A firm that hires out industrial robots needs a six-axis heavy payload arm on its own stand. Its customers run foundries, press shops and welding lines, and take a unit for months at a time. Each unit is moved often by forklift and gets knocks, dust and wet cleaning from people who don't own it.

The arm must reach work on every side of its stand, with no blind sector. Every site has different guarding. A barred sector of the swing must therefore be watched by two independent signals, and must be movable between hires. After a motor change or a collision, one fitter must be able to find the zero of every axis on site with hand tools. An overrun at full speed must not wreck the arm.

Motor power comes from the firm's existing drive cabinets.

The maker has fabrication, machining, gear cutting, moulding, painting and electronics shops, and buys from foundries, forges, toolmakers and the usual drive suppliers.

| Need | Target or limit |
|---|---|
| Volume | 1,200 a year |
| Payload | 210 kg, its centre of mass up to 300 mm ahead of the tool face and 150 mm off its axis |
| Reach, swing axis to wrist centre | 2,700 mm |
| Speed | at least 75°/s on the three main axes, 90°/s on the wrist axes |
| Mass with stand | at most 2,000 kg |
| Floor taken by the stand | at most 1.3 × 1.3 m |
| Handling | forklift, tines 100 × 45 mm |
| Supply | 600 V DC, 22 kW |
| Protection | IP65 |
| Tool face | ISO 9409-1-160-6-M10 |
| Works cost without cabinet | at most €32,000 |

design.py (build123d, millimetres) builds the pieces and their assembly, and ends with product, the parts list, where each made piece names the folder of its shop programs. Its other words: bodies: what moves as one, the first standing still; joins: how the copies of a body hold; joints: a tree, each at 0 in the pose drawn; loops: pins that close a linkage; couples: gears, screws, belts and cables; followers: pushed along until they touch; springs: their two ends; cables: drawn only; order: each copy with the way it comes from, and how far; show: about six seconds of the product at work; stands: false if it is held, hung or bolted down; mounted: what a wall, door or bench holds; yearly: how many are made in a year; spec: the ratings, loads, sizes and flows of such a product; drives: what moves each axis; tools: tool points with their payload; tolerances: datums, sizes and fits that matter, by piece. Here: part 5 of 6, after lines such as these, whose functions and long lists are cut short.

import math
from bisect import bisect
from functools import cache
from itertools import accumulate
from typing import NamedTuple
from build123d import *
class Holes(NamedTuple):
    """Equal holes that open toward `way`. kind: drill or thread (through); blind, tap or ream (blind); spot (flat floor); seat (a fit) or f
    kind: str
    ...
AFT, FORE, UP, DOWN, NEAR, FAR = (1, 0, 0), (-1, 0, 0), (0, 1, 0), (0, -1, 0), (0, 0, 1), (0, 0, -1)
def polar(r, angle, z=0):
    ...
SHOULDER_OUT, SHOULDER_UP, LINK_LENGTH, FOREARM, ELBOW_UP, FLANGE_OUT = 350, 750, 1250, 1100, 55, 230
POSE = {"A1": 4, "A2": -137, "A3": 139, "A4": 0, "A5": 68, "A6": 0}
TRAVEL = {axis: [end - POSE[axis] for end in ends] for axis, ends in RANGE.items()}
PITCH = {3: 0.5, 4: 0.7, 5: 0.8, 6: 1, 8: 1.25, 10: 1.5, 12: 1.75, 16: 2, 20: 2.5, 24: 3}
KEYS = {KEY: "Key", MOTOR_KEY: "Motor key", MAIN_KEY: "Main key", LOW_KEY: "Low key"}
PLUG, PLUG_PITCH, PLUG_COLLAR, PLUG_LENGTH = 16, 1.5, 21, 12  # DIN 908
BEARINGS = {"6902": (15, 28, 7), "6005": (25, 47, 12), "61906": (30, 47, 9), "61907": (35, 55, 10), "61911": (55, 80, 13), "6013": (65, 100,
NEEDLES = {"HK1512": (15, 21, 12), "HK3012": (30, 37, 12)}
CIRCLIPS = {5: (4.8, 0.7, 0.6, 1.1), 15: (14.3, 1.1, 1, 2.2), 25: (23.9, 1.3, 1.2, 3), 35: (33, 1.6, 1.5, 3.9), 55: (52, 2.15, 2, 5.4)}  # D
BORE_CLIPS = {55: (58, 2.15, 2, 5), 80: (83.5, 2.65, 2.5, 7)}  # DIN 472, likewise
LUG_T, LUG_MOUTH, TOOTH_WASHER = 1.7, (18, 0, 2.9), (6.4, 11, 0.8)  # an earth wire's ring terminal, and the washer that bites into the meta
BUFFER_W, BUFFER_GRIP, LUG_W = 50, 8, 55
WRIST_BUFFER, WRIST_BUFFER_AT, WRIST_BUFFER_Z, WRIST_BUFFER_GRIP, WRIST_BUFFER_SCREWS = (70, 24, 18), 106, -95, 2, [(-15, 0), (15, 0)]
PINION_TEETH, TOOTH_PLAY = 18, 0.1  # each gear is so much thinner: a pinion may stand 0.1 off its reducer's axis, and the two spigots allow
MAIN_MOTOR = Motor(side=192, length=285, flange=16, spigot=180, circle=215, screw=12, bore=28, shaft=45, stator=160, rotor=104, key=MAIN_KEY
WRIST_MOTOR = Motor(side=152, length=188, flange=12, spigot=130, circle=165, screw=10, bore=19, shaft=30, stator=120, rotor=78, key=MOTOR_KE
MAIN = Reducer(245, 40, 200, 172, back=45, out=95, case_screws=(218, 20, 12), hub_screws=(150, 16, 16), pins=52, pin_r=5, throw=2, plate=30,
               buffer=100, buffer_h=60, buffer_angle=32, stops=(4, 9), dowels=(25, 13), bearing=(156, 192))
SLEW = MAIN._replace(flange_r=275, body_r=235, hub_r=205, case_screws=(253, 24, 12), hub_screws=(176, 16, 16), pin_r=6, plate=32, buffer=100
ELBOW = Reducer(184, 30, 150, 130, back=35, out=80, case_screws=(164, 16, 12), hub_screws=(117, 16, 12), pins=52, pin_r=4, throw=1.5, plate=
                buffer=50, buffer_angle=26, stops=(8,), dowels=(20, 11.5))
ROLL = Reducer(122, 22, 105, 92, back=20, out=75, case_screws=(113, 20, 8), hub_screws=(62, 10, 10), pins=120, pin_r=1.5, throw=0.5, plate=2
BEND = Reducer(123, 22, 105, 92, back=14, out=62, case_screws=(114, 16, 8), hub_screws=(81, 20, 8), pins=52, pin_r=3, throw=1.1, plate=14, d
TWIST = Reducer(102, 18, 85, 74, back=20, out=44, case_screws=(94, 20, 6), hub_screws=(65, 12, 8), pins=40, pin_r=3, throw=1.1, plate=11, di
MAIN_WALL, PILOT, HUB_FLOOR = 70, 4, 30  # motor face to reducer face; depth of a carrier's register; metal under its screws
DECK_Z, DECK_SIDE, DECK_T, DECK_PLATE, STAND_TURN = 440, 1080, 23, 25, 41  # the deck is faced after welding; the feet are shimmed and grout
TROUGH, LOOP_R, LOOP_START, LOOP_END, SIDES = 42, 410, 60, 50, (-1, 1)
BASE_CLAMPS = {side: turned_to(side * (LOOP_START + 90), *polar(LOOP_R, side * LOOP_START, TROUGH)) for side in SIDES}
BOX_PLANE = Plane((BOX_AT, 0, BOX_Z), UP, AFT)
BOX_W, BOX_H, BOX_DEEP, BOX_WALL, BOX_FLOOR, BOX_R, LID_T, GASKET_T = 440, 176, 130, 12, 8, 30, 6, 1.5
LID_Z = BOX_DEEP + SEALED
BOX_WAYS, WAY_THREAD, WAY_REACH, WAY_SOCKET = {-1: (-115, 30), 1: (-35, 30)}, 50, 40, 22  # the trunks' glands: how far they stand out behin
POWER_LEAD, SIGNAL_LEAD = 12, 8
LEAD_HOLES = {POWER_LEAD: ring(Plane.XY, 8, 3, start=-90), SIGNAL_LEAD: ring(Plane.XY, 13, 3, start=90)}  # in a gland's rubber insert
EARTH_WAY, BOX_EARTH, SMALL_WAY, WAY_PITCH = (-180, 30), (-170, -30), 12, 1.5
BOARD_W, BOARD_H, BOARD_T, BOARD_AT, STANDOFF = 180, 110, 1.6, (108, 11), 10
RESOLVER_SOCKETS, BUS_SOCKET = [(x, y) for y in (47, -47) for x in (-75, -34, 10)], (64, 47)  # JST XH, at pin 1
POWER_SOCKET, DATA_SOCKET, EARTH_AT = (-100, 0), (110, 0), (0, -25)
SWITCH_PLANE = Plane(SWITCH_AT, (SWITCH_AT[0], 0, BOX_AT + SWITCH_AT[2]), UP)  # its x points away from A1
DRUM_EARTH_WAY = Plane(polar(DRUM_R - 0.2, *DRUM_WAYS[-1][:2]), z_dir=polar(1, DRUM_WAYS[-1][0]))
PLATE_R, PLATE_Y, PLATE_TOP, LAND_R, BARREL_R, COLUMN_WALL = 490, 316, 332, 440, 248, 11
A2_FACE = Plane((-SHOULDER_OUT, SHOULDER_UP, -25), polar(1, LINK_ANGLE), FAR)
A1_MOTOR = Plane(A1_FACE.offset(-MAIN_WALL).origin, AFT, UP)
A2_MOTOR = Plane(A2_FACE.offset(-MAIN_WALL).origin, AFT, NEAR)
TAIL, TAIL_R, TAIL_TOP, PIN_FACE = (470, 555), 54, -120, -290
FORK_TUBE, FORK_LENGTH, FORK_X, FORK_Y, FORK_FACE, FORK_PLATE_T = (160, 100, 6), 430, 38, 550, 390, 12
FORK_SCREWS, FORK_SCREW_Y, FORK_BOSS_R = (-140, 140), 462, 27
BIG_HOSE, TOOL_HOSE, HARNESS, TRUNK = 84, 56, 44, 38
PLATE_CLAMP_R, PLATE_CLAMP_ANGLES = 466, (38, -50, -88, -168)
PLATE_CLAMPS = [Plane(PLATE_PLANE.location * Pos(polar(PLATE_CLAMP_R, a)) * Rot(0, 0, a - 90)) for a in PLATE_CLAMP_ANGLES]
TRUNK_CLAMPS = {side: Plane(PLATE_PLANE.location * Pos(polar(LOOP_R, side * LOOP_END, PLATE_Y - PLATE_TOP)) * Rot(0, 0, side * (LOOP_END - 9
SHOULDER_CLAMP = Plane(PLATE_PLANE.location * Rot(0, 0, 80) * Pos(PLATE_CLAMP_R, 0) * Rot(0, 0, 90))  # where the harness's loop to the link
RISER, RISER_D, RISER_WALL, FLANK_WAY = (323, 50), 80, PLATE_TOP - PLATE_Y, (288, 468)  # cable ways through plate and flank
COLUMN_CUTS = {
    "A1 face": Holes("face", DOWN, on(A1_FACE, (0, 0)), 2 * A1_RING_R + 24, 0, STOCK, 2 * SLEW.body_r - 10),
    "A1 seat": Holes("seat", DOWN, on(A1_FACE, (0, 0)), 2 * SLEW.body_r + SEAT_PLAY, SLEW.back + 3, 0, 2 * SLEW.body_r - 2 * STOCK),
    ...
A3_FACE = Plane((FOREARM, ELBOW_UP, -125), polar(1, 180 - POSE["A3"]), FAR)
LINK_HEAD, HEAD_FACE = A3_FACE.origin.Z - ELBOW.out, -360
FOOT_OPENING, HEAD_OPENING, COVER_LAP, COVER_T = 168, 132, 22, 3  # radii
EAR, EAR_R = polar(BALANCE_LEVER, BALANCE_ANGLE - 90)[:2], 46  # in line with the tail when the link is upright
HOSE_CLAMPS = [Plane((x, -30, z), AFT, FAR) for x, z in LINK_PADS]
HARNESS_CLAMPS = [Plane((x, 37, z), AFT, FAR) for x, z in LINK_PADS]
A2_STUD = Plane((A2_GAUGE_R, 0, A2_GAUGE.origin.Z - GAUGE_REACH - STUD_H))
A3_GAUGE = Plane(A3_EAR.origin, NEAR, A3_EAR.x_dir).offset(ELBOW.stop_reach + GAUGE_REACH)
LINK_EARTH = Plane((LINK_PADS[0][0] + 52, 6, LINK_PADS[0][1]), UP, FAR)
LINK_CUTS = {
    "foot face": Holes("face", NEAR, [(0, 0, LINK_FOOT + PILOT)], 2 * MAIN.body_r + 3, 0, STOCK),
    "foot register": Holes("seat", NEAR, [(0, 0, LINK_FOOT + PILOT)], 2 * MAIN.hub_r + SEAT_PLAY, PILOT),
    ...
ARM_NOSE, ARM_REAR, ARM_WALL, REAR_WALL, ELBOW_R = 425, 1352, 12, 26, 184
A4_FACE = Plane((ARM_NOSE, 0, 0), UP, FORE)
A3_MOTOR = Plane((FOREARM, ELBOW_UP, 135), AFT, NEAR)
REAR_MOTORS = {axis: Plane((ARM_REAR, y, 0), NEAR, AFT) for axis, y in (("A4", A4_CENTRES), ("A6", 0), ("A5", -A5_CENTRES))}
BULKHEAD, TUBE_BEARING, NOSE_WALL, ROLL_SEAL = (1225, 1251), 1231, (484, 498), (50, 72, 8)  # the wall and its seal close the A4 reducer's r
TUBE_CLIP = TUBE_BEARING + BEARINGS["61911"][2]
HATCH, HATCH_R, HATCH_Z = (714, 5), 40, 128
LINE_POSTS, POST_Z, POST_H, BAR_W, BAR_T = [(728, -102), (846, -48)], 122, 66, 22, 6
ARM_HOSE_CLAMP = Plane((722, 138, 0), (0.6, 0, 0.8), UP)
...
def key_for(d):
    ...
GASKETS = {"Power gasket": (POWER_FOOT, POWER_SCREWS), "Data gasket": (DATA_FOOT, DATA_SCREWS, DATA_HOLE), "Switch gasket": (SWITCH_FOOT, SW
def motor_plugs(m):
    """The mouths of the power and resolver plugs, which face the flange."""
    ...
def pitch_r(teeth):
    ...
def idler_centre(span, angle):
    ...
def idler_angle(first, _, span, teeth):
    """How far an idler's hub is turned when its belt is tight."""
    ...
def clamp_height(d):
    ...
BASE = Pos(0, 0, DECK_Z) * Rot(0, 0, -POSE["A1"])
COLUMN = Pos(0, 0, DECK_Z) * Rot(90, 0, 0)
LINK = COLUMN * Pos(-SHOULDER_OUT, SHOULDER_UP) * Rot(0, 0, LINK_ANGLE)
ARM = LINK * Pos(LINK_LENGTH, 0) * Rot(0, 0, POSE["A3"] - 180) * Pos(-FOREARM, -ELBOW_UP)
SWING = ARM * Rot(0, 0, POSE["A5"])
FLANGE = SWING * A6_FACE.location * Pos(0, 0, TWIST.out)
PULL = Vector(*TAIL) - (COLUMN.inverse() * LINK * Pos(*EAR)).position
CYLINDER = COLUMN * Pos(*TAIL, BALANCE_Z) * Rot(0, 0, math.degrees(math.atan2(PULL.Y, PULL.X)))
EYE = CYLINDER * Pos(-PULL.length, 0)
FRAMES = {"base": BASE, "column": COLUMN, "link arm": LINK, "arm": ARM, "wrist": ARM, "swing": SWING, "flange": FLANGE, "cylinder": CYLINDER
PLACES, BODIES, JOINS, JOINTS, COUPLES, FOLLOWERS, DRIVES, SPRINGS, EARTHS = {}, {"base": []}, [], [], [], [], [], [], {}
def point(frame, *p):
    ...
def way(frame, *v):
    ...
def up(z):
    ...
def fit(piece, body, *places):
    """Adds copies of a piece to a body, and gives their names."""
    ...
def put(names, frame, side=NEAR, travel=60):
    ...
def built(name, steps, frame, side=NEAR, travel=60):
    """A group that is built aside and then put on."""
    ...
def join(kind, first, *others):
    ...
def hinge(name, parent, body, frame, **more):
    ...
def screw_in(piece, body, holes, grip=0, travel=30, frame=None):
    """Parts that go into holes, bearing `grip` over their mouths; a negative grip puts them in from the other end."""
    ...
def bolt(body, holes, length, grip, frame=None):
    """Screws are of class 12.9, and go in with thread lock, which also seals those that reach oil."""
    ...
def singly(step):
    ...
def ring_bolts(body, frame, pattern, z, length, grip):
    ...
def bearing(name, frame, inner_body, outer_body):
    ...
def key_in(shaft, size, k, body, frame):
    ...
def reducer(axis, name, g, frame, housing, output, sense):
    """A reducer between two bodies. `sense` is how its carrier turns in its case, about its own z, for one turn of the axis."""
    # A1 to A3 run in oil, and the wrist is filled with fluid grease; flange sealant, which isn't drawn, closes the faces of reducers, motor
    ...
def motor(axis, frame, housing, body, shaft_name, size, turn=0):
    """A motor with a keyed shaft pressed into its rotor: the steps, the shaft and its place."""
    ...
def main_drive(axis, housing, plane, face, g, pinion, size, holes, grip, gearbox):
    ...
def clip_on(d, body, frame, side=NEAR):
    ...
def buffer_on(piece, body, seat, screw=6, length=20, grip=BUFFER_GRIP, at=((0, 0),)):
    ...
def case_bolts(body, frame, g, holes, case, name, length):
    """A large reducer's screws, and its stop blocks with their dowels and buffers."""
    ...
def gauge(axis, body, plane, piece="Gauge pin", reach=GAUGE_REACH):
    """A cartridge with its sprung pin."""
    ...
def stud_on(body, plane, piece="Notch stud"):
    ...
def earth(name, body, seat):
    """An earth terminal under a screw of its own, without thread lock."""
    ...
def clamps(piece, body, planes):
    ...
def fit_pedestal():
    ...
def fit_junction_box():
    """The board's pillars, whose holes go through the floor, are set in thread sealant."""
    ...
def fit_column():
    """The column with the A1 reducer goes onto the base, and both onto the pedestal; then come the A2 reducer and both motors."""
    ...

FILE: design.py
def fit_fork_pockets():
    steps = []
    for side, turn in (("near", 0), ("far", 180)):
        seat = COLUMN * Pos(FORK_X, FORK_SCREW_Y) * Rot(0, turn, 0) * up(FORK_FACE)
        sheet, tube = fit("Fork plate", "column", seat), fit("Fork pocket", "column", seat * Pos(0, FORK_Y - FORK_SCREW_Y, FORK_PLATE_T + FORK_TUBE[0] / 2) * Rot(90, 0, 0))
        join("weld", sheet, tube)  # MIG fillet welds
        steps += [*built(f"{side} fork pocket", [{"put": sheet}, put(tube, seat)], seat), bolt("column", COLUMN_CUTS[f"{side} fork"], 35, FORK_PLATE_T)]
    return steps

def fit_link_and_arm():
    a2, a3 = COLUMN * A2_FACE.location, ARM * A3_FACE.location
    hinge("A3", "link arm", "arm", LINK * Pos(LINK_LENGTH, 0, LINK_HEAD), range=TRAVEL["A3"])
    link = [{"put": fit("Link arm", "link arm", LINK)}, stud_on("link arm", A2_STUD), *gauge("A3", "link arm", A3_GAUGE), *earth("link arm", "link arm", LINK * LINK_EARTH.location),
            screw_in("Oil plug", "link arm", LINK_CUTS["plugs"]), screw_in("Core plug", "link arm", LINK_CUTS["core hole"])]
    join("press", ["Link arm-1"], ["Core plug-1"])
    casting, seal = fit("Arm", "arm", ARM), fit("Pinion seal", "arm", a3 * up(-ELBOW.back - 11))
    nose_seal = fit("A4 seal", "arm", ARM * A4_FACE.offset(ARM_NOSE - NOSE_WALL[0] - ROLL_SEAL[2] - 1).location)
    join("press", casting, seal, nose_seal)
    gearbox = reducer("A3", "Elbow reducer", ELBOW, a3, "arm", "link arm", 1)
    arm = [{"put": casting}, put(seal, a3), put(nose_seal, ARM, FORE, 80), screw_in("Filler plug", "arm", ARM_CUTS["filler"]), screw_in("Taper plug", "arm", ARM_CUTS["drain"]),
           put(gearbox, a3), *case_bolts("arm", a3, ELBOW, ARM_CUTS["A3 case"], gearbox, "Elbow", 40)]
    return [*built("link arm", link, a2, NEAR, 300), ring_bolts("link arm", a2, MAIN.hub_screws, MAIN.out, 55, HUB_FLOOR),
            *built("arm", arm, a3, FAR), ring_bolts("link arm", a3, ELBOW.hub_screws, ELBOW.out, 50, HUB_FLOOR),
            *main_drive("A3", "arm", A3_MOTOR, A3_FACE, ELBOW, "Elbow pinion", ELBOW_PINION, ARM_CUTS["A3 motor"], MAIN_MOTOR.flange, gearbox),
            put(fit("Shoulder cover", "link arm", LINK * up(PIN_FACE - COVER_T)) + fit("Elbow cover", "link arm", LINK * Pos(LINK_LENGTH, 0, HEAD_FACE - COVER_T)), a2),
            bolt("link arm", LINK_CUTS["foot cover"], 12, COVER_T), bolt("link arm", LINK_CUTS["head cover"], 12, COVER_T)]


def sleeve_unit(body, housing, seat, shaft_name, size, travel, turn=0, counted_from=None):
    """A shaft on two bearings in its sleeve, with a mitre gear: the steps, and the sleeve, shaft and gear."""
    frame = seat * Rot(0, 0, turn)
    sleeve, shaft, gear = fit("Bearing sleeve", housing, seat), fit(shaft_name, body, frame), fit("Mitre gear", body, frame)
    lower, upper = (bearing("6005", frame * up(z), body, housing) for z in (MITRE_BACK, size.outside[1][1]))
    join("press", shaft, lower[:1], upper[:1], gear)
    join("glue", sleeve, lower[1:])  # outer rings slide in, and this one is bonded with retaining compound
    hinge(body, counted_from or housing, body, frame * up(80))
    steps = [{"put": shaft}, put(lower, frame, FAR), put(sleeve, frame, NEAR, 160), put(upper, frame, NEAR, 110),
             put(fit("Gear shim", body, frame * up(MITRE_BACK - SHIM)), frame, FAR), key_in(shaft, size, 0, body, frame), put(gear, frame, FAR)]
    if housing == "wrist":
        seal = fit("Sleeve seal", housing, seat * up(SLEEVE_END) * Rot(180, 0, 0))
        join("press", sleeve, seal)
        steps.append(put(seal, frame, NEAR, 80))
    else:
        join("glue", sleeve, upper[1:])
    if size is A6_CROSS_SHAFT:
        closure = fit("Pivot seal", body, frame * up(MITRE_FRONT + 3.5) * Rot(180, 0, 0)) if counted_from else fit("Shaft cap", body, frame * up(MITRE_FRONT + 0.5) * Rot(180, 0, 0))
        join("press", shaft, closure)
        steps += [clip_on(25, body, frame * up(A6_BELT_Z - CIRCLIPS[25][2])), put(closure, frame, FAR, 10)]
    steps += [key_in(shaft, size, 1, body, frame)] if size.keys[1:] else []
    return [*built(body, steps, frame, NEAR, travel), bolt(housing, Holes("tap", NEAR, [(*p, SLEEVE_AT) for p in SLEEVE_SCREWS], 5, 0), 20, 10, seat)], sleeve, shaft, gear


def belt_drive(piece, body, frame, follows, drive, pulleys):
    belt = fit(piece, body, frame)
    COUPLES.append({"follows": follows, "drive": drive, "between": pulleys, "belt": belt[0]})
    return belt


def bushed_pulley(name, body, frame, shaft):
    """A pulley slides on with its taper bush slack in it; then the bush's two screws clamp it to the shaft."""
    wheel, bush = fit(f"{name} pulley", body, frame), fit(BUSHED[name], body, frame)
    join("clamp", bush, shaft)
    return wheel + bush


def wrist_belt(axis, z, shafts):
    """Each pulley has one flange, so that the slack belt slides on between the two. Its idler is laid in slack."""
    pivot, name = ARM * SLEEVES["pivot"].location, f"{axis} wrist belt"
    bodies, seats = [f"{axis} cross shaft", f"{axis} pivot shaft"], [ARM * SLEEVES[axis].location * up(z), pivot * up(z)]
    first, second = (bushed_pulley(*each) for each in zip((f"{axis} cross", f"{axis} pivot"), bodies, seats, shafts))
    belt, angle = belt_drive(name, "wrist", seats[1], *bodies, [first[0], second[0]]), idler_angle(*BELTS[name])
    hub = pivot * Pos(idler_centre(BELTS[name][2], angle)) * up(z - 1) * Rot(0, 0, angle)
    hinge(f"{axis} idler", "wrist", f"{axis} idler", hub * up(IDLER_W / 2))
    return [put(names, pivot, NEAR, 70) for names in (first, belt, second, fit("Idler hub", "wrist", hub) + fit("Idler roller", f"{axis} idler", hub))]


def needle_and_seal(name, seal_name, shaft, body, end):
    """A needle bearing and a lip seal in the end of one of the wrist's input shafts."""
    along = ARM * ALONG.location
    needles, seal = fit(f"Needle bearing {name}", body, along * up(end - NEEDLE_SUNK)), fit(seal_name, body, along * up(end - 1) * Rot(180, 0, 0))
    join("press", shaft, needles, seal)
    return [put(needles, along, NEAR, 25), put(seal, along, NEAR, 10)]


def fit_wrist():
    """The wrist is built on a bench, from the flange back to the A4 reducer."""
    a4, a5, a6, along = ARM * A4_FACE.location, SWING * A5_FACE.location, SWING * A6_FACE.location, ARM * ALONG.location
    pivot, cross6, cross5 = (ARM * plane.location for plane in SLEEVES.values())
    hinge("A4", "arm", "wrist", a4, range=TRAVEL["A4"])
    hinge("A5", "wrist", "swing", a5, range=TRAVEL["A5"])
    hinge("A6", "swing", "flange", a6, range=TRAVEL["A6"])
    body, swing = fit("Wrist body", "wrist", ARM), fit("Swing housing", "swing", SWING)
    roll, bend, twist = reducer("A4", "A4 reducer", ROLL, a4, "arm", "wrist", 1), reducer("A5", "A5 reducer", BEND, a5, "swing", "wrist", -1), reducer("A6", "A6 reducer", TWIST, a6, "swing", "flange", 1)

    last, _, last_pinion, last_gear = sleeve_unit("A6 pinion", "swing", SWING * SWING_SLEEVE.location, "A6 pinion", A6_PINION, 160, 2 * 360 / PINION_TEETH)
    trunnion_bearing, trunnion_seal = bearing("6013", SWING * up(SWING_FAR + TRUNNION_SEAL[2]), "wrist", "swing"), fit("Trunnion seal", "swing", SWING * up(SWING_FAR))
    head = [{"put": swing}, *last, put(twist, a6, NEAR, 80), bolt("swing", SWING_CUTS["A6 case"], 30, TWIST.flange_h),
            put(fit("Tool flange", "flange", FLANGE), a6), ring_bolts("flange", a6, TWIST.hub_screws, TWIST.out, 25, FLANGE_T - 9), screw_in("Flange plug", "flange", FLANGE_FILLER),
            put(bend, a5), bolt("swing", SWING_CUTS["A5 case"], 35, BEND.flange_h), put(trunnion_bearing, a5, FAR), put(trunnion_seal, a5, FAR)]
    # This shaft lies on A5, and its gear drives one that the swing housing carries round it.
    hollow, trunnion, hollow_shaft, hollow_gear = sleeve_unit("A6 pivot shaft", "wrist", pivot, "A6 cross shaft", A6_CROSS_SHAFT, 170, counted_from="swing")
    join("press", swing, trunnion_bearing[1:], trunnion_seal)
    join("press", trunnion, trunnion_bearing[:1])  # a push fit, so that the sleeve can be drawn
    steps = [{"put": body}, *(step for seat in WRIST_BUFFERS for step in buffer_on("Wrist buffer", "wrist", ARM * seat.location, 5, 12, WRIST_BUFFER_GRIP, WRIST_BUFFER_SCREWS)),
             *(screw_in("Taper plug", "wrist", holes) for holes in GEAR_ROOM_PLUGS), stud_on("wrist", A4_STUD), *built("swing housing", head, ARM, FORE, 300)]

    shaft, pinion = fit("A5 pivot shaft", "A5 pivot shaft", ARM), fit("A5 pinion", "A5 pivot shaft", ARM)
    cap, cover = fit("Round cover", "wrist", ARM), fit("Belt cover", "wrist", ARM * up(CASE_RIM))
    near, far = (bearing("6902", ARM * up(z), "A5 pivot shaft", "wrist") for z in (A5_PINION.outside[-1][1] - 7, A5_PIVOT_SHAFT.start))
    hinge("A5 pivot shaft", "wrist", "A5 pivot shaft", pivot)
    steps += [*built("A5 pivot shaft", [{"put": shaft}, key_in(shaft, A5_PIVOT_SHAFT, 1, "A5 pivot shaft", ARM), put(pinion, ARM)], ARM, FAR, 340), *hollow]
    steps += [*built("round cover", [{"put": cap}, put(near, ARM, FAR), screw_in("Oil plug", "wrist", ROUND_COVER_CUTS["plug"])], ARM),
              ring_bolts("wrist", a5, BEND.hub_screws, BEND.out, 50, CHEEK_OUT + 7 - CHEEK_IN)]
    join("press", pinion, shaft, near[:1])
    join("press", cap, near[1:])

    inner, rod_gear = fit("A6 input rod", "A6 rotor", along), fit("Rod mitre gear", "A6 rotor", along * up(CROSS_A6) * Rot(180, 0, 0))
    nose = bearing("6902", along * up(A6_INPUT_ROD.start), "A6 rotor", "wrist")
    hinge("A6 rotor", "wrist", "A6 rotor", along * up(A6_INPUT_ROD.start))
    join("press", inner, rod_gear, nose[:1])
    join("glue", body, nose[1:])  # it slides in wet with retaining compound, as the A5 input's does, so that no force passes the balls
    steps += built("A6 input", [{"put": inner}, key_in(inner, A6_INPUT_ROD, 0, "A6 rotor", along), put(rod_gear, along, FAR),
                                put(fit("Rod shim", "A6 rotor", along * up(CROSS_A6 - MITRE_BACK)), along, FAR), put(nose, along, FAR)], along, NEAR, 220)
    middle, tube_gear = fit("A5 input tube", "A5 shaft", along), fit("Mitre gear", "A5 shaft", along * up(CROSS_A5))
    neck = bearing("61906", along * up(WRIST_ROOT), "A5 shaft", "wrist")
    hinge("A5 shaft", "wrist", "A5 shaft", along * up(WRIST_ROOT))
    join("press", middle, tube_gear, neck[:1])
    join("glue", roll[1:2], neck[1:])
    tube = [{"put": middle}, put(neck, along, NEAR, 230), put(fit("Gear shim", "A5 shaft", along * up(CROSS_A5 + MITRE_BACK - SHIM)), along, FAR), key_in(middle, A5_INPUT_TUBE, 0, "A5 shaft", along),
            put(tube_gear, along, FAR), *needle_and_seal("HK1512", "Pivot seal", middle, "A5 shaft", A5_SPLINE[2])]
    root = [{"put": roll}, *needle_and_seal("HK3012", "Tube seal", roll[-1:], "A4 crank 1", A4_SPLINE[2]), *built("A5 input", tube, along, FAR, 230)]
    steps += [*built("A4 reducer", root, along, NEAR, 300), ring_bolts("wrist", a4, ROLL.hub_screws, ROLL.out, 110, -ROLL.out - ROLL.back)]

    sixth, _, shaft6, gear6 = sleeve_unit("A6 cross shaft", "wrist", cross6, "A6 cross shaft", A6_CROSS_SHAFT, 170)
    fifth, _, shaft5, gear5 = sleeve_unit("A5 cross shaft", "wrist", cross5, "A5 cross shaft", A5_CROSS_SHAFT, 170)
    COUPLES.extend([{"follows": "A6 pinion", "drive": "A6 crank 1", "ratio": -TWIST.wheel / PINION_TEETH - 1 / TWIST.pins, "between": [*last_pinion, twist[-2]], "planet": True},
                    {"follows": "A6 pivot shaft", "drive": "A6 pinion", "ratio": -1, "between": hollow_gear + last_gear},
                    {"follows": "A5 pivot shaft", "drive": "A5 crank 1", "ratio": BEND.wheel / PINION_TEETH, "between": [*pinion, bend[-2]]}])
    steps += [*sixth, *fifth, *wrist_belt("A6", A6_BELT_Z, [shaft6, hollow_shaft]), put(fit("Idler post", "wrist", pivot * Pos(IDLERS[CROSS_A5])), pivot, NEAR, 70),
              clip_on(15, "A5 pivot shaft", pivot * up(A5_BELT_Z - CIRCLIPS[15][2])), key_in(shaft, A5_PIVOT_SHAFT, 0, "A5 pivot shaft", ARM),
              *wrist_belt("A5", A5_BELT_Z, [shaft5, shaft])]
    COUPLES.extend([{"follows": "A6 rotor", "drive": "A6 cross shaft", "ratio": 1, "between": rod_gear + gear6}, {"follows": "A5 shaft", "drive": "A5 cross shaft", "ratio": -1, "between": tube_gear + gear5}])
    dowels = fit("Cover dowel", "wrist", *[ARM * Pos(*p, CASE_RIM - 5) for p in CASE_DOWELS])
    join("press", body, dowels)  # m6 in a reamed hole, drawn size on size
    join("press", shaft, far[:1])  # the bearing is warmed, and slides on flush with the shaft's end
    steps += [put(dowels, pivot), put(far, pivot), put(cover, pivot), bolt("wrist", WRIST_CUTS["cover"], 20, BELT_COVER_T)]
    idlers, lid = WRIST_CUTS["idler"], ARM * up(CASE_RIM)
    steps += [bolt("wrist", idlers._replace(at=[at]), length, z - A6_BELT_Z + IDLER_H - IDLER_SUNK) for at, z, length in zip(idlers.at, (A6_BELT_Z, A5_BELT_Z), (35, 70))]
    steps += [put(fit("Belt hatch", "wrist", lid * Pos(*IDLER_PORT, -BELT_COVER_T - COVER_T)), pivot), bolt("wrist", BELT_COVER_CUTS["hatch"], 12, COVER_T, lid)]
    holder, bracket = ARM * WRIST_GAUGE.location, SWING * SWING_PAD.location
    steps += [put(fit("Gauge holder", "wrist", holder), holder), bolt("wrist", WRIST_CUTS["holder"], 20, HOLDER[2]), *gauge("A5", "wrist", WRIST_GAUGE.offset(HOLDER[2])),
              put(fit("Short notch stud", "swing", a5 * A5_STUD.location), a5, NEAR, 12),
              put(fit("Gauge bracket", "swing", bracket), bracket), bolt("swing", SWING_CUTS["bracket"], 45, BRACKET[2]), *gauge("A6", "swing", A6_GAUGE)]
    pillow = ARM * PILLOW_PAD.location
    return [put(fit("Gauge block", "arm", pillow), pillow), bolt("arm", ARM_CUTS["gauge block"], 45, PILLOW[2]), *gauge("A4", "arm", A4_GAUGE),
            *built("wrist", steps, a4, NEAR, 190), *singly(bolt("arm", ARM_CUTS["A4 case"], 35, ROLL.flange_h))]


def fit_wrist_drives():
    """The long shafts go in from the rear, outer first. Each belt is threaded through the open middle bore and hung on its motor's pulley; its other pulley has no flanges, and is cold when the two slide together."""
    along, rear = ARM * ALONG.location, {axis: ARM * plane.location for axis, plane in REAR_MOTORS.items()}
    outer, middle, disc = fit("A4 drive tube", "A4 crank 1", along), fit("A5 drive tube", "A5 shaft", along), fit("Bearing plate", "arm", rear["A6"])
    large, small = bearing("61911", along * up(TUBE_BEARING), "A4 crank 1", "arm"), bearing("61907", rear["A6"] * up(PLATE_BEARING), "A5 shaft", "arm")
    wheels = {"A4": fit("A4 shaft pulley", "A4 crank 1", along * up(A4_BELT_X)), "A5": fit("A5 shaft pulley", "A5 shaft", along * up(A5_BELT_X))}
    join("press", outer, large[:1], wheels["A4"])  # the pulley is warmed, and slides on
    join("press", middle, small[:1], wheels["A5"])
    steps = built("A4 drive tube", [{"put": outer}, put(large, along), put(fit("Tube spacer", "A4 crank 1", along), along), key_in(outer, A4_DRIVE_TUBE, 0, "A4 crank 1", along)], along, NEAR, 900)
    steps += [put(fit("Bore circlip 80", "arm", along * up(TUBE_CLIP)), along, NEAR, 120), put(wheels["A4"], along, NEAR, 110), clip_on(55, "A4 crank 1", along * up(A4_BELT_X + PULLEY_W))]
    carrier = [{"put": disc}, put(small, along, FAR), put(fit("Bore circlip 55", "arm", rear["A6"] * up(PLATE_BEARING - BORE_CLIPS[55][2])), along, FAR)]
    tube = [{"put": middle}, key_in(middle, A5_DRIVE_TUBE, 0, "A5 shaft", along), put(wheels["A5"], along), clip_on(35, "A5 shaft", along * up(A5_BELT_X + PULLEY_W)), *built("bearing plate", carrier, along)]
    closing = {"A4": [], "A5": built("A5 drive tube", tube, along, NEAR, 900)}

    def motor_bolts(axis):
        return ring_bolts("arm", rear[axis], (WRIST_MOTOR.circle / 2, 4, WRIST_MOTOR.screw), 0, 30, WRIST_MOTOR.flange)

    for axis, size, x, turn, driven in (("A4", A4_STUB, A4_BELT_X, 0, "A4 crank 1"), ("A5", A5_STUB, A5_BELT_X, 180, "A5 shaft")):
        unit, stub, place = motor(axis, rear[axis], "arm", f"{axis} rotor", f"{axis} stub shaft", size, 180 / 24)
        wheel = bushed_pulley("Motor", f"{axis} rotor", place * up(ARM_REAR - x - PULLEY_W), stub)
        hinge(f"{axis} rotor", "arm", f"{axis} rotor", rear[axis])
        belt = belt_drive(f"{axis} motor belt", "arm", along * up(x) * Rot(0, 0, turn), f"{axis} rotor", driven, wheel[:1] + wheels[axis])
        steps += [*built(f"{axis} motor", [*unit, key_in(stub, size, 1, f"{axis} rotor", place), put(wheel, place)], along, NEAR, 110),
                  {"put": belt, "in_place": "threaded"}, *closing[axis], motor_bolts(axis)]
    unit, _, _ = motor("A6", rear["A6"], "arm", "A6 rotor", "A6 drive rod", A6_DRIVE_ROD, -90)
    caps = screw_in("Core plug", "arm", ARM_CUTS["belt ports"], travel=12)
    join("press", ["Arm-1"], caps["put"])
    return [*steps, *built("A6 motor", unit, along, NEAR, 850), motor_bolts("A6"), caps]


def rod_lock(holes, frame):
    """A set screw, with thread lock, whose tip jams the rod's thread."""
    return screw_in("Lock screw", "piston rod", holes._replace(at=[Vector(holes.at[0]) - Vector(holes.way) * (holes.depth - 1)]), 6, frame=frame)


def fit_counterbalance():
    axis, rod_axis = CYLINDER * ALONG.location, EYE * ALONG.location
    rear, front, manifold = (fit(piece, "cylinder", CYLINDER) for piece in ("Rear head", "Front head", "Manifold"))
    bush, seal = fit("Rod bush", "cylinder", axis), fit("Rod seal", "cylinder", axis * up(SEAL_AT))
    gland, wiper = fit("Gland plate", "cylinder", axis * up(FRONT_HEAD[0] - GLAND_T)), fit("Rod wiper", "cylinder", axis * up(FRONT_HEAD[0] - GLAND_T + ROD_SEAL[2]) * Rot(180, 0, 0))
    cradle = CYLINDER * Plane((CRADLE_X, 0, 0), FAR, AFT).location
    eye = fit("Rod eye", "piston rod", EYE)
    tail_bearing, eye_bearing = bearing("GE40", CYLINDER * up(-11), "column", "cylinder"), bearing("GE40", EYE * up(-11), "link arm", "piston rod")
    join("press", front, bush)
    join("press", gland, wiper)
    join("press", rear, tail_bearing[1:])
    join("press", eye, eye_bearing[1:])
    hinge("counterbalance pivot", "column", "cylinder", CYLINDER)
    piston_at = EYE_TO_PISTON - PULL.length
    JOINTS.append({"name": "counterbalance stroke", "type": "slide", "on": "cylinder", "moves": "piston rod", "at": point(CYLINDER, FRONT_HEAD[0], 0, 0), "axis": way(CYLINDER, *AFT),
                   "range": [round(TUBE_ENDS[0] - piston_at, 2), round(TUBE_ENDS[1] - piston_at - 40, 2)]})
    piston = [{"put": fit("Piston rod", "piston rod", rod_axis)}, put(fit("Piston O-ring", "piston rod", rod_axis * up(EYE_TO_PISTON + 4.3)), axis),
              put(fit("Piston", "piston rod", rod_axis), axis), rod_lock(PISTON_LOCK, rod_axis), put(fit("Piston seal", "piston rod", rod_axis * up(EYE_TO_PISTON + 10.5)), axis)]
    tube = [{"put": fit("Cylinder tube", "cylinder", axis)}, put(fit("Tube O-ring", "cylinder", axis * up(TUBE_ENDS[0] + 4.75)), axis, FAR, 10)]
    line = axis * Pos(PIPE_Y, 0)
    pipe = [{"put": fit("Oil pipe", "cylinder", line)}]
    for end in (line * up(TUBE_ENDS[0]), line * up(PIPE_END) * Rot(180, 0, 0)):
        pipe += [put(fit("Back-up ring", "cylinder", end * up(6)), end, FAR, 10), put(fit("Pipe O-ring", "cylinder", end * up(5)), end, FAR, 10)]
    ports = MANIFOLD_CUTS["near ports"]
    unit = [{"put": rear}, put(tail_bearing, CYLINDER, FAR), put(manifold, CYLINDER, UP), bolt("cylinder", REAR_HEAD_CUTS["manifold"], 110, MANIFOLD_GRIP),
            *built("cylinder tube", tube, axis, FAR), *built("oil pipe", pipe, axis, FAR), *built("piston", piston, axis, FAR, 300), put(fit("Vessel cradle", "cylinder", cradle), axis, FAR, 200),
            *built("front head", [{"put": front}, put(bush, axis, FAR), put(seal, axis, FAR)], axis, FAR, 350),
            *built("gland", [{"put": gland}, put(wiper, axis, FAR)], axis, FAR, 300), screw_in("Tie rod", "cylinder", REAR_HEAD_CUTS["ties"], TIE_LENGTH - 15, TIE_LENGTH + 5), screw_in("Tie nut", "cylinder", FRONT_HEAD_CUTS["ties"], GLAND_T),
            put(eye, axis, FAR), rod_lock(EYE_CUTS["lock"], EYE), put(eye_bearing, CYLINDER, FAR), screw_in("Breather", "cylinder", REAR_HEAD_CUTS["breather"]),
            screw_in("Vessel seal", "cylinder", MANIFOLD_CUTS["vessels"]), screw_in("Accumulator", "cylinder", MANIFOLD_CUTS["vessels"], VESSEL_SEAL[2], 20),
            put(fit("Vessel yoke", "cylinder", cradle), cradle, UP), bolt("cylinder", CRADLE_HOLES[1], 110, YOKE[1] - CRADLE_TOP, cradle),
            *[screw_in("Oil plug", "cylinder", holes) for holes in (FRONT_HEAD_CUTS["plug"], ports._replace(at=ports.at[:1]))], screw_in("Bursting disc", "cylinder", MANIFOLD_CUTS["top port"]),
            screw_in("Filling coupling", "cylinder", MANIFOLD_CUTS["far port"]), screw_in("Gauge seal", "cylinder", ports._replace(at=ports.at[1:])),
            screw_in("Pressure gauge", "cylinder", ports._replace(at=ports.at[1:]), GAUGE_SEAL[2])]
    before, after = [], []
    for body, casting, seat, tapped in (("column", "Column-1", COLUMN * Pos(*TAIL), COLUMN_CUTS["pin screw"]), ("link arm", "Link arm-1", LINK * Pos(*EAR), LINK_CUTS["pin screw"])):
        frame = seat * up(PIN_FACE) * Rot(180, 0, 0)
        pin = fit("Pivot pin", body, frame)
        join("press", pin, [casting])
        before += [put(pin, frame, NEAR, 90), screw_in("Pin screw", body, tapped._replace(at=[Vector(tapped.at[0]) - Vector(tapped.way) * tapped.depth]), 20)]
        after += [put(fit("Retaining plate", body, frame * up(PIN_COLLAR + 28)), frame), bolt(body, PIN_TAP, 25, 12.2, frame)]
    guide = fit("Guide washer", "column", PLACES["Pivot pin"][0])
    return [*before, put(guide, CYLINDER, FAR, 70), *built("counterbalance", unit, CYLINDER, FAR, 70), *after]


def fit_dress():
    start, end = (Vector(*p, POST_Z + POST_H) for p in LINE_POSTS)
    return [put(fit("Arm hatch", "arm", ARM * Pos(*HATCH, HATCH_Z)), ARM), bolt("arm", ARM_CUTS["hatch"], 12, COVER_T),
            screw_in("Line post", "arm", ARM_CUTS["posts"]), put(fit("Line bar", "arm", ARM * Plane(start, end - start, NEAR).location), ARM), bolt("arm", POST_TAP._replace(at=[start, end]), 16, BAR_T),
            *clamps("Large hose clamp", "column", PLATE_CLAMPS), *clamps("Hose clamp", "link arm", HOSE_CLAMPS), *clamps("Harness clamp", "link arm", HARNESS_CLAMPS),
            *clamps("Hose clamp", "arm", [ARM_HOSE_CLAMP]), *clamps("Harness clamp", "arm", [ARM_HARNESS_CLAMP])]


ORDER = [*fit_pedestal(), *fit_column(), *fit_link_and_arm(), *fit_wrist(), *fit_wrist_drives(), *fit_counterbalance(), *fit_fork_pockets(), *fit_junction_box(), *fit_dress()]

# ================================================================ cables and hoses
def leg(body, frame, *points):
    """Places that a body holds a cable at: x, y, z and, where it is held straight, its direction."""
    return [[body, point(frame, *p[:3]), way(frame, *p[3:]) if p[3:] else None] for p in points]


def clamped(body, planes, d):
    return [stop for plane in planes for stop in leg(body, FRAMES[body] * plane.location, *[(x, 0, clamp_height(d), *AFT) for x in (-20, 20)])]


def round_a1(r, z, angles):
    sense = math.copysign(90, angles[-1] - angles[0])
    return [(*polar(r, a, z), *polar(1, a + sense)) for a in angles]


def fold(side, turned):
    """A place on a trunk's half turn, from its lower run to its upper."""
    r = (LOOP_HIGH - LOOP_LOW) / 2
    level, rise, _ = polar(1, turned)
    angle = FOLDS[side] + side * math.degrees(r * rise / LOOP_R)
    return *polar(LOOP_R, angle, LOOP_LOW + r * (1 - level)), *polar(level, angle + side * 90, rise)


def cable(d, colour, *legs):
    stops = [stop for part in legs for stop in part]
    chords = [(Vector(b[1]) - Vector(a[1])).normalized() for a, b in zip(stops, stops[1:])]
    ways = [Vector(stop[2]) if stop[2] else a + b for stop, a, b in zip(stops, [chords[0], *chords], [*chords, chords[-1]])]
    return {"d": d, "finish": f"{colour} rubber", "through": [[body, at, [round(v, 4) for v in along.normalized()]] for (body, at, _), along in zip(stops, ways)]}


def motor_leads(body, plane, m, *routes):
    """The power lead, with the brake's pair, and the resolver lead, with the thermistor's pair."""
    frame = FRAMES[body]
    return [cable(d, "black", leg(body, frame, *route), leg(body, frame * plane.location, (*plug, *NEAR), (*plug[:2], plug[2] + 11, *NEAR)))
            for d, route, plug in zip((POWER_LEAD, SIGNAL_LEAD), routes, motor_plugs(m))]


def earthed(body, name):
    return leg(body, EARTHS[name], (*LUG_MOUTH, *FORE), (LUG_MOUTH[0] - 5, *LUG_MOUTH[1:], *FORE))


def trunk(side):
    """A corrugated conduit from the box into the column. It lies folded back on itself against the drum, between its two clamps, and the fold rolls as A1 turns."""
    run = [FOLDS[side] - side * angle for angle in (60, 30, 0)]
    return cable(TRUNK, "black", leg("base", BOX, *[(*BOX_WAYS[side], z, *FAR) for z in (WAY_SOCKET - WAY_REACH, -WAY_REACH)]), leg("base", BASE, *TRUNK_BENDS[side]), clamped("base", [BASE_CLAMPS[side]], TRUNK),
                 leg("base", DRUM, *round_a1(LOOP_R, LOOP_LOW, run), fold(side, 45)), leg("column", DRUM, fold(side, 90), fold(side, 135), *round_a1(LOOP_R, LOOP_HIGH, run[::-1])),
                 clamped("column", [TRUNK_CLAMPS[side]], TRUNK), leg("column", COLUMN, *[(x, y, -side * z, u, v, -side * w) for x, y, z, u, v, w in TRUNK_RISE]))


def box_leads(d, ends):
    """Six leads in the junction box, from their holes in the two glands."""
    holes = sorted((x + u, y + v) for x, y in BOX_WAYS.values() for u, v, _ in LEAD_HOLES[d])
    return [cable(d, "black", leg("base", BOX, (*hole, WAY_SOCKET - WAY_REACH, *NEAR), (*hole, 16, *NEAR)), end) for hole, end in zip(holes, ends)]


TOOL_LINE = 20
LOOP_LOW, LOOP_HIGH, FOLDS = TROUGH + TRUNK / 2 + 1, PLATE_Y - TRUNK / 2 - 1, {side: side * 157 - POSE["A1"] / 2 for side in SIDES}
BOX = BASE * BOX_PLANE.location
DRUM, BOARD_TOP = up(DECK_Z), BOX * Pos(*BOARD_AT, BOX_FLOOR + STANDOFF + BOARD_T)
EARTH = "#8db53c"
TRUNK_BENDS = {-1: [(297, -216, 110, -0.2, -0.93, -0.32)], 1: [(297, 63, 146, -0.27, 0.96, -0.05), (290, 228, 104, -0.1, 0.94, -0.33)]}
TRUNK_RISE = [(340, 264, 155, 0, 0.08, -1), (RISER[0], PLATE_Y + RISER_WALL / 2, RISER[1], -0.15, 0.82, -0.55), (317, 358, 32, -0.18, 0.92, -0.35)]  # the near trunk's; the far one's is its mirror image
TRUNK_END, FAR_TRUNK_END = TRUNK_RISE[-1], (317, 358, -32, -0.18, 0.92, 0.35)
HARNESS_START, HARNESS_END = (296, 470, -105, -0.05, 0, -1), (1253, 181, 130, 0.8, -0.6, 0)
# Behind the elbow, harness and hose bow out to 1150 and 1190 between their clamps; at the worst angle of A3 the way round is 1020 and 1085
HARNESS_BOW = [(1016, 18, -462, 0.4, 0.9, 0), (998, 196, -396, -0.45, 0.55, 0.7), (806, 186, -137, -0.15, 0, 1), (810, 142, 62, 0.5, -0.14, 0.87)]
HOSE_BOW = [(1063, -69, -460, 0.6, 0.7, -0.4), (1102, 63, -501, -0.1, 1, -0.1), (1057, 171, -494, -0.63, 0.74, 0.24), (680, 181, -89, 0.15, 0, 1)]
LINE_TIE = Plane((755, 143, 142), (1, -0.1, 0), (0.08, 0.8, -0.6))  # a cable tie round the blue and green lines
TOOL_LINES = {  # water, air, welding current and signals, from the hose's end under the line bar into the sleeve
    "#4d93c9": [(742, 194, 48, 0.5, 0, 0.85), (754, 154, 143), (717, 47, 178), (729, -49, 173), (753, -105, 168), (760, -150, 150)],
    "#5aa2d8": [(730, 176, 56, 0.4, 0, 0.9), (735, 139, 144), (702, 44, 176), (723, -47, 151), (759, -103, 143), (772, -150, 136)],
    "#4f8a68": [(754, 178, 44, 0.6, 0, 0.8), (777, 138, 139), (758, 38, 178), (775, -47, 172), (789, -104, 165), (788, -152, 142)],
    "#d0525c": [(762, 194, 32, 0.6, 0, 0.8), (789, 150, 140), (800, 45, 176), (820, -30, 174), (824, -100, 166), (806, -154, 140)],
    "black": [(770, 176, 28, 0.7, 0, 0.7), (807, 137, 110), (789, 47, 157), (797, -39, 151), (808, -100, 144), (800, -150, 124)],
}

# Supply rails, all from the controller's cabinet, which is left out:
#   600 V DC link, 37 A, through six servo drives: power socket, 690 V 70 A a pin.
#   24 V, 8 A, from the brake output of the safety board, which the stop buttons cut together with the drives: power socket.
#   24 V, 0.3 A, from the logic supply: data socket, to the resolver board, which makes 15 V, 5 V and 3.3 V for itself.
# A1, A2, A3 motors: drives 1 to 3, 18 A, 54 A peak (2 N m/A, 365 V at 3000 rpm); 4 x 4 mm2 in a screened 12 mm lead, with 2 x 1 mm2 for the brake (1.6 A).
# A4, A5, A6 motors: drives 4 to 6, 5.5 A, 17 A peak; 4 x 1.5 mm2 in a screened 12 mm lead, with 2 x 1 mm2 for the brake (0.9 A).
# Resolvers and thermistors of A1 to A6: J1 to J6 of the resolver board, each with its own 4 V driver and differential inputs; 4 screened pairs in an 8 mm lead each.
# A1 range switch: two-channel input of the safety board; 6 mm lead to the data socket.
# Protective earth, 6 mm2: from the power socket to terminals on the lid, the box and the base; by the motors' leads to the column and the arm; by the harness to one on the link arm.
# Every lead keeps its polyurethane sheath and its earthed screen from the box to its motor. The near trunk takes those of A1 to A3 and the far one those of A4 to A6:
# 57% of a 33 bore each, on a fold of radius 117. Those of A3 to A6 go on in the arm's harness, 58% of a 38 bore.
CABLES = [
    *box_leads(POWER_LEAD, [leg("base", BOX, (POWER_SOCKET[0] + x, POWER_SOCKET[1], LID_Z - 12, *NEAR)) for x in range(-40, 41, 16)]),
    *box_leads(SIGNAL_LEAD, [leg("base", BOX, (5, 62 - 9 * k, 84 - 4 * k, *AFT)) + leg("base", BOARD_TOP, (x + 10, y, 14, *FAR), (x + 10, y, 0, *FAR)) for k, (x, y) in enumerate(RESOLVER_SOCKETS)]),
    cable(6, "grey", leg("base", BOX, (*DATA_SOCKET, LID_Z - 10, *FAR)), leg("base", BOARD_TOP, (BUS_SOCKET[0] + 4, BUS_SOCKET[1], 0, *FAR))),
    cable(6, "black", leg("base", BOX, (*SWITCH_PLANE.origin, *DOWN), (-150, 62, 50, *DOWN), (-150, -10, 52), (-100, -50, 54, *AFT), (50, -30, 56), (DATA_SOCKET[0] - 6, 0, LID_Z - 10, *NEAR))),
    cable(4, EARTH, leg("base", BOX, (POWER_SOCKET[0] + 30, -6, LID_Z - 12, *FAR), (-52, -16, LID_Z - 28, 1, -0.5, 0)), earthed("base", "lid")),
    cable(4, EARTH, leg("base", BOX, (POWER_SOCKET[0], -11, LID_Z - 12, *FAR), (-112, -24, 40)), earthed("base", "box")),
    cable(4, EARTH, leg("base", BOX, (POWER_SOCKET[0] - 44, 11, LID_Z - 12, *FAR), (*EARTH_WAY, 20, *FAR), (*EARTH_WAY, -20, *FAR)), leg("base", BASE * DRUM_EARTH_WAY.location, (0, 0, 0, *FAR)),
          leg("base", EARTHS["base"], (75, -4, 50)), earthed("base", "base")),
    cable(4, EARTH, clamped("link arm", HARNESS_CLAMPS[:1], HARNESS)[1:], leg("link arm", EARTHS["link arm"], (38, 0, 18, *FAR)), earthed("link arm", "link arm")),
    *[trunk(side) for side in SIDES],
    *[cable(d, "black", leg("column", COLUMN * Pos(u, 0, v), end), leg("column", COLUMN * Pos(u, v), HARNESS_START))
      for d, holes in LEAD_HOLES.items() for end, (u, v, _) in ((TRUNK_END, (0, 0, 0)), *((FAR_TRUNK_END, hole) for hole in holes))],
    cable(HARNESS, "black", leg("column", COLUMN, HARNESS_START, (*FLANK_WAY, -165, -0.2, -0.1, -1), (235, 410, -340)), clamped("column", [SHOULDER_CLAMP], HARNESS),
          leg("column", COLUMN, (-120, 380, -470), (-300, 470, -454)), leg("link arm", LINK, (191, 49, -430)), clamped("link arm", HARNESS_CLAMPS, HARNESS),
          leg("arm", ARM, *HARNESS_BOW), clamped("arm", [ARM_HARNESS_CLAMP], HARNESS), leg("arm", ARM, (1018, 184, 138, 0.82, 0.57, 0.05), (1115, 231, 136), (1172, 229, 135), HARNESS_END)),
    *motor_leads("column", A1_MOTOR, MAIN_MOTOR, [TRUNK_END, (265, 455, 0), (163, 467, 15)], [TRUNK_END, (265, 470, -20), (160, 500, -20)]),
    *motor_leads("column", A2_MOTOR, MAIN_MOTOR, [TRUNK_END, (270, 480, 40), (160, 490, 170), (-60, 560, 201), (-170, 661, 152)], [TRUNK_END, (280, 490, 50), (160, 505, 180), (-60, 580, 210), (-170, 700, 196)]),
    *motor_leads("arm", A3_MOTOR, MAIN_MOTOR, [HARNESS_END, (1275, 100, 170), (1235, 42, 245)], [HARNESS_END, (1269, 123, 180), (1232, 82, 265)]),
    *motor_leads("arm", REAR_MOTORS["A4"], WRIST_MOTOR, [HARNESS_END, (1340, 165, 108)], [HARNESS_END, (1345, 138, 106)]),
    *motor_leads("arm", REAR_MOTORS["A6"], WRIST_MOTOR, [HARNESS_END, (1312, 90, 112), (1365, 28, 104)], [HARNESS_END, (1304, 70, 110), (1370, -12, 103)]),
    *motor_leads("arm", REAR_MOTORS["A5"], WRIST_MOTOR, [HARNESS_END, (1292, 80, 118), (1304, -60, 110), (1365, -128, 104)], [HARNESS_END, (1280, 80, 112), (1288, -80, 106), (1365, -168, 103)]),
    # The tool's supply: a wide hose round the column, a hose up the link arm, and its lines, capped in a sleeve until a tool is fitted.
    cable(BIG_HOSE, "black", clamped("column", PLATE_CLAMPS[:1], BIG_HOSE), leg("column", DRUM, (*polar(520, 0, PLATE_TOP + clamp_height(BIG_HOSE) - 14), *DOWN)), clamped("column", PLATE_CLAMPS[1:3], BIG_HOSE),
          leg("column", DRUM, *round_a1(PLATE_CLAMP_R, PLATE_TOP + clamp_height(BIG_HOSE) - 10, (-115, -141))), clamped("column", PLATE_CLAMPS[3:], BIG_HOSE)),
    cable(TOOL_HOSE, "black", clamped("column", PLATE_CLAMPS[3:], BIG_HOSE)[1:], leg("column", COLUMN, (-490, 368, -57), (-494, 361, -207), (-473, 412, -329), (-431, 513, -395)),
          leg("link arm", LINK, (150, 12, -371)), clamped("link arm", HOSE_CLAMPS, TOOL_HOSE),
          leg("arm", ARM, *HOSE_BOW), clamped("arm", [ARM_HOSE_CLAMP], TOOL_HOSE), leg("arm", ARM * ARM_HOSE_CLAMP.location, (56, 0, clamp_height(TOOL_HOSE), *AFT))),
    *[cable(TOOL_LINE, colour, leg("arm", ARM, *route)) for colour, route in TOOL_LINES.items()],
    cable(TOOL_LINE + 12, "grey", leg("arm", ARM, (760, 186, 30, 0.9, 0.1, 0.4), (847, 158, 110), (872, 55, 172), (873, -50, 161), (848, -150, 130))),
    cable(TOOL_LINE + 12, "grey", leg("arm", ARM, (764, 196, 30, 0.8, 0.1, 0.6), (822, 166, 128), (846, 60, 172), (872, -20, 166))),
    cable(5, "white", leg("arm", ARM * LINE_TIE.location, (36, 0, 0, *UP), (0, 22, 0, *FORE), (-36, 0, 0, *DOWN), (0, -18, 0, *AFT), (36, 0, 0, *UP))),
    cable(TOOL_HOSE, "grey", leg("arm", ARM, (850, -166, 128), (690, -156, 150))),
]

# ================================================================ list of pieces
ORANGE, BLACK, GREY = "#e2661f paint", "black paint", "#5a696e paint"
IRON, ALLOY, STEEL, GEAR_STEEL, C45, BAR = "ductile iron", "aluminium A356", "mild steel S235", "case-hardening steel 16MnCr5", "steel C45", "aluminium 6061-T6"
MADE = [
    (IRON, ORANGE, ["Base", "Column", "Link arm"]),
    (ALLOY, ORANGE, ["Arm", "Wrist body", "Swing housing"]),
    (ALLOY, BLACK, ["Junction box"]),
    (STEEL, GREY, ["Pedestal deck", "Upper beam", "Lower beam", "Pedestal leg", "Leg cap", "Foot plate"]),
    (STEEL, BLACK, ["Front drum half", "Rear drum half", "Box lid", "Arm hatch", "Vessel cradle", "Vessel yoke"]),
    (STEEL, ORANGE, ["Shoulder cover", "Elbow cover", "Belt hatch"]),
    (STEEL, "zinc steel", ["Fork pocket", "Fork plate", "Line bar", "Retaining plate", "Oil pipe"]),
    (STEEL, "blackened steel", ["Gauge holder", "Gauge bracket", "Gauge block"]),
    ("structural steel S355", "blackened steel", ["Stop ring", "Stop dog"]),
    ("structural steel S355", BLACK, ["Cylinder tube", "Rear head", "Front head", "Rod eye", "Gland plate"]),
    (GEAR_STEEL, "ground steel", ["Main pinion", "Elbow pinion", "A5 pinion", "A6 pinion"]),
    (C45, "steel", ["A5 cross shaft", "A6 cross shaft", "A5 pivot shaft", "A5 input tube", "A6 input rod", "A4 drive tube", "A5 drive tube", "A6 drive rod", "A4 stub shaft", "A5 stub shaft", "Tube spacer", "Bearing sleeve"]),
    ("alloy steel 42CrMo4", "blackened steel", ["Tool flange", "Pivot pin", "Slewing stop block", "Main stop block", "Elbow stop block"]),
    ("alloy steel 42CrMo4", "chrome", ["Piston rod"]),
    ("free-cutting steel 11SMnPb30", "zinc steel", ["Gauge cartridge", "Notch stud", "Short notch stud", "Line post", "Idler post"]),
    ("stainless steel 304", "stainless steel", ["Gauge pin", "Long gauge pin"]),
    (IRON, "cast iron", ["Piston"]),
    ("phosphor bronze", "bronze", ["Rod bush"]),
    ("acetal (POM)", "black plastic", ["Guide washer"]),
    ("rubber", "black rubber", ["Lid gasket", *GASKETS]),
    (BAR, ORANGE, ["Round cover", "Belt cover"]),
    (BAR, BLACK, ["Manifold"]),
    (BAR, "aluminium", ["Bearing plate"]),
    ("aluminium 6063-T6", "aluminium", ["Cam rail", "Cam strip", "Trip cam"]),
    ("FR4", "green plastic", ["Resolver board"]),
]
# Teeth, bore or taper bush, and the ends that have a flange: 0 is the one that goes on first.
PULLEYS = {"Motor pulley": (24, "1108", (0, 1)), "A4 shaft pulley": (36, 55, ()), "A5 shaft pulley": (24, 35, ()),
           **{f"{axis} {shaft} pulley": (22, "1008", (end,)) for axis in ("A5", "A6") for end, shaft in enumerate(("cross", "pivot"))}}
REDUCER_PARTS = {"case": None, "carrier": "steel", "main bearing": "ground steel", "seal": "black rubber", "disc": "ground steel", "needle cage": "brass", "crank": "blackened steel"}
BUFFERS = {**{f"{name} buffer": (BUFFER_W, g.buffer_h, g.buffer) for name, g in (("Slewing", SLEW), ("Main", MAIN), ("Elbow", ELBOW))}, "Wrist buffer": WRIST_BUFFER}
MOTOR_PARTS = {"housing": None, "stator": "copper", "rotor": "steel", "brake": "zinc steel", "resolver": "brass", "bearing": "ground steel", "plug": "nickel"}
UNITS = [  # name, as sold, its parts, their grams, the outside's finish
    ("Slewing reducer", "cycloidal turntable reducer size 700, 550 across, ratio 209, 7000 N m, with angular contact main bearings for 26 kN m of tilt", REDUCER_PARTS, (40500, 46000, 5000, 200, 11000, 60, 1900), ORANGE),
    ("Main reducer", "cycloidal reducer size 700, ratio 209, 7000 N m, with angular contact main bearings for 25 kN m of tilt", REDUCER_PARTS, (29600, 34300, 5700, 500, 7500, 60, 1900), ORANGE),
    ("Elbow reducer", "cycloidal reducer size 500, ratio 209, 5500 N m, with angular contact main bearings", REDUCER_PARTS, (19000, 19000, 1500, 90, 3900, 40, 1100), ORANGE),
    ("A4 reducer", "hollow cycloidal reducer, ratio 119, 1500 N m, with angular contact main bearings", REDUCER_PARTS, (6000, 9000, 900, 50, 1800, 60, 600), ORANGE),
    ("A5 reducer", "cycloidal reducer size 125, ratio 168, 1300 N m, with angular contact main bearings", {**REDUCER_PARTS, "seal holder": "steel"}, (4600, 6000, 600, 40, 1300, 15, 320, 800), ORANGE),
    ("A6 reducer", "cycloidal reducer size 80, ratio 99, 800 N m, with angular contact main bearings", REDUCER_PARTS, (3100, 3300, 350, 30, 600, 10, 170), ORANGE),
    ("Main motor", "AC servo motor 600 V, 36 N m, 108 N m peak, 3000 rpm, IP65, oil-tight shaft, with resolver and 24 V brake 75 N m", {**MOTOR_PARTS, "seal": "black rubber"}, (6500, 10500, 6500, 2400, 200, 250, 90, 20), BLACK),
    ("Wrist motor", "AC servo motor 600 V, 11 N m, 33 N m peak, 3000 rpm, IP65, with resolver and 24 V brake 22 N m", MOTOR_PARTS, (3300, 4000, 2600, 1300, 150, 130, 90), BLACK),
]


def bought(name, material, finish, grams, *threads, **more):
    return {"bought": name, "material": material, "finish": finish, "grams": grams, **({"threads": list(threads)} if threads else {}), **more}


def bought_pulley(name):
    """A pulley with a finished bore, or one with its taper bush."""
    (teeth, hub, flanges), bush = PULLEYS[name], BUSHED.get(name.removesuffix(" pulley"))
    bore, cone = (BUSHES[bush][1], TAPER_BUSHES[hub]) if bush else (hub, hub)
    seat = f"with split taper bush {hub} and its two grub screws, bore {bore}" if bush else f"finished to bore {bore} P7"
    sold = f"timing pulley HTD 8M, {teeth} teeth, {BELT_W} mm belt, {len(flanges)} flanges, {seat} with a {key_for(bore)[0]} JS9 keyway"
    wheel = {name: bought(sold, "steel", "zinc steel", round(0.55 * (pitch_r(teeth) ** 2 - cone**2 / 4)))}
    return wheel | ({bush: bought(sold, "steel", "blackened steel", round(0.13 * (cone**2 - bore**2)))} if bush else {})


def thread(d, z0, z1, male=True, pitch=0, at=(0, 0)):
    return {"male": male, "d": d, "pitch": pitch or PITCH[d], "from": [*at[:2], z0], "to": [*at[:2], z1]}


PIECES = {
    **{name: {"folder": name.lower().replace(" ", "_"), "material": material, "finish": finish} for material, finish, names in MADE for name in names},
    **{f"{unit} {part}": bought(sold, "rubber FKM" if part == "seal" else "steel", finish or outside, g) for unit, sold, parts, grams, outside in UNITS for (part, finish), g in zip(parts.items(), grams)},
    **{name: {"bought": "ISO4762 " + name.split()[1], "finish": "blackened steel"} for name in PLACES if name.startswith("Screw M")},
    **{f"Bearing {name} {side} ring": bought(f"{'sealed, maintenance-free, PTFE-fabric-lined spherical plain' if name == 'GE40' else 'sealed ball'} bearing {name}, {d} x {outside} x {width}", "bearing steel", "ground steel", round(share * width * (outside**2 - d**2) / 220))
       for name, (d, outside, width) in BEARINGS.items() for side, share in (("inner", 0.3), ("outer", 0.7))},
    **{piece: entry for name in PULLEYS for piece, entry in bought_pulley(name).items()},
    **{name: bought(f"timing belt HTD 8M, {BELT_W} wide, endless, {teeth * BELT_PITCH} long, {teeth} teeth", "rubber", "black rubber", teeth, flexible=True) for name, (*_, teeth) in BELTS.items()},
    **{name: bought(f"conduit clamp for {d} mm hose", "PA6-GF30", "black plastic", 2 * d) for name, d in (("Large hose clamp", BIG_HOSE), ("Hose clamp", TOOL_HOSE), ("Harness clamp", HARNESS), ("Trunk clamp", TRUNK))},
    "Foot bolt": {"bought": "ISO4017 M24x50", "finish": "blackened steel"},
    "Locating pin": {"bought": "ISO2338 20x40"},
    "Cover dowel": {"bought": "ISO2338 5x12"},
    "Tie rod": bought(f"double-end stud M10 x {TIE_LENGTH}, 10.9", "steel", "blackened steel", 275, thread(10, 0, -30), thread(10, 20 - TIE_LENGTH, -TIE_LENGTH)),
    "Tie nut": {"bought": "ISO4032 M10"},
    "Tube O-ring": {"bought": "ORING 66x3", "material": "rubber NBR"},
    "Pipe O-ring": {"bought": "ORING 11x1.5", "material": "rubber NBR"},
    **{name: bought(f"round-ended feather key {w} x {h} x {length}", C45, "steel", round(w * h * length / 135)) for (w, h, length, _), name in KEYS.items()},
    **{name: bought(f"ground zerol mitre gear, module {MITRE_MODULE}, {MITRE_TEETH} teeth, case-hardened, bore {bore} with a {key_for(bore)[0]} keyway", "steel", "ground steel", grams)
       for name, bore, grams in zip(("Mitre gear", "Rod mitre gear"), MITRE_BORES, (215, 280))},
    **{f"Needle bearing {name}": bought(f"drawn cup needle bearing {name}, {d} x {outside} x {width}", "bearing steel", "ground steel", round(0.75 * d)) for name, (d, outside, width) in NEEDLES.items()},
    **{f"Bore circlip {d}": bought(f"bore circlip DIN 472 {d} x {t}, groove {groove} x {slot}", "spring steel", "blackened steel", round(d * t * width / 60), flexible=True) for d, (groove, slot, t, width) in BORE_CLIPS.items()},
    **{f"Idler {part}": bought("belt tension roller 52 x 24 with sealed ball bearing and eccentric hub, throw 5, hexagon socket 6", "steel", "zinc steel", grams) for part, grams in (("hub", 150), ("roller", 220))},
    **{name: bought(f"polyurethane block buffer {w} x {h} x {length}, 55 Shore D, with a moulded-in steel bush for each screw", "polyurethane rubber", "#d9d2b8 plastic", round(w * h * length / 820)) for name, (w, h, length) in BUFFERS.items()},
    **{f"Circlip {d}": bought(f"shaft circlip DIN 471 {d} x {t}, groove {groove} x {slot}", "spring steel", "blackened steel", round(d * t * width / 50, 1), flexible=True) for d, (groove, slot, t, width) in CIRCLIPS.items()},
    "Vent plug": bought("screw plug DIN908 M10x1 with captive seal, steel", STEEL, "zinc steel", 7, thread(10, 0, -8, pitch=1)),
    "Filling coupling": bought("hydraulic test coupling M16x1.5 with captive seal, check and cap, 630 bar", "steel", "zinc steel", 75, thread(PLUG, 0, -PLUG_LENGTH, pitch=PLUG_PITCH)),
    "Piston O-ring": {"bought": "ORING 26x2", "material": "rubber NBR"},
    "Pivot seal": bought("rotary shaft seal 15 x 21 x 3, type G", "rubber NBR", "black rubber", 1),
    "Shaft cap": bought("push-in sealing cap 21 x 4", "rubber NBR", "black rubber", 1),
    "Trunk gland": bought("conduit gland M50x1.5 for a 38 conduit, with O-ring and a sealing insert for three 12 and three 8 mm cables, IP68", "brass", "nickel", 320, thread(WAY_THREAD, 0, -16, pitch=WAY_PITCH)),
    "Gland nut": bought("gland lock nut M50x1.5", "brass", "nickel", 50, thread(WAY_THREAD, 5, 0, False, WAY_PITCH)),
    "Earth gland": bought("cable gland M12x1.5 for 3 to 6.5 mm, with O-ring, IP68", "brass", "nickel", 14, thread(SMALL_WAY, 0, -6, pitch=WAY_PITCH)),
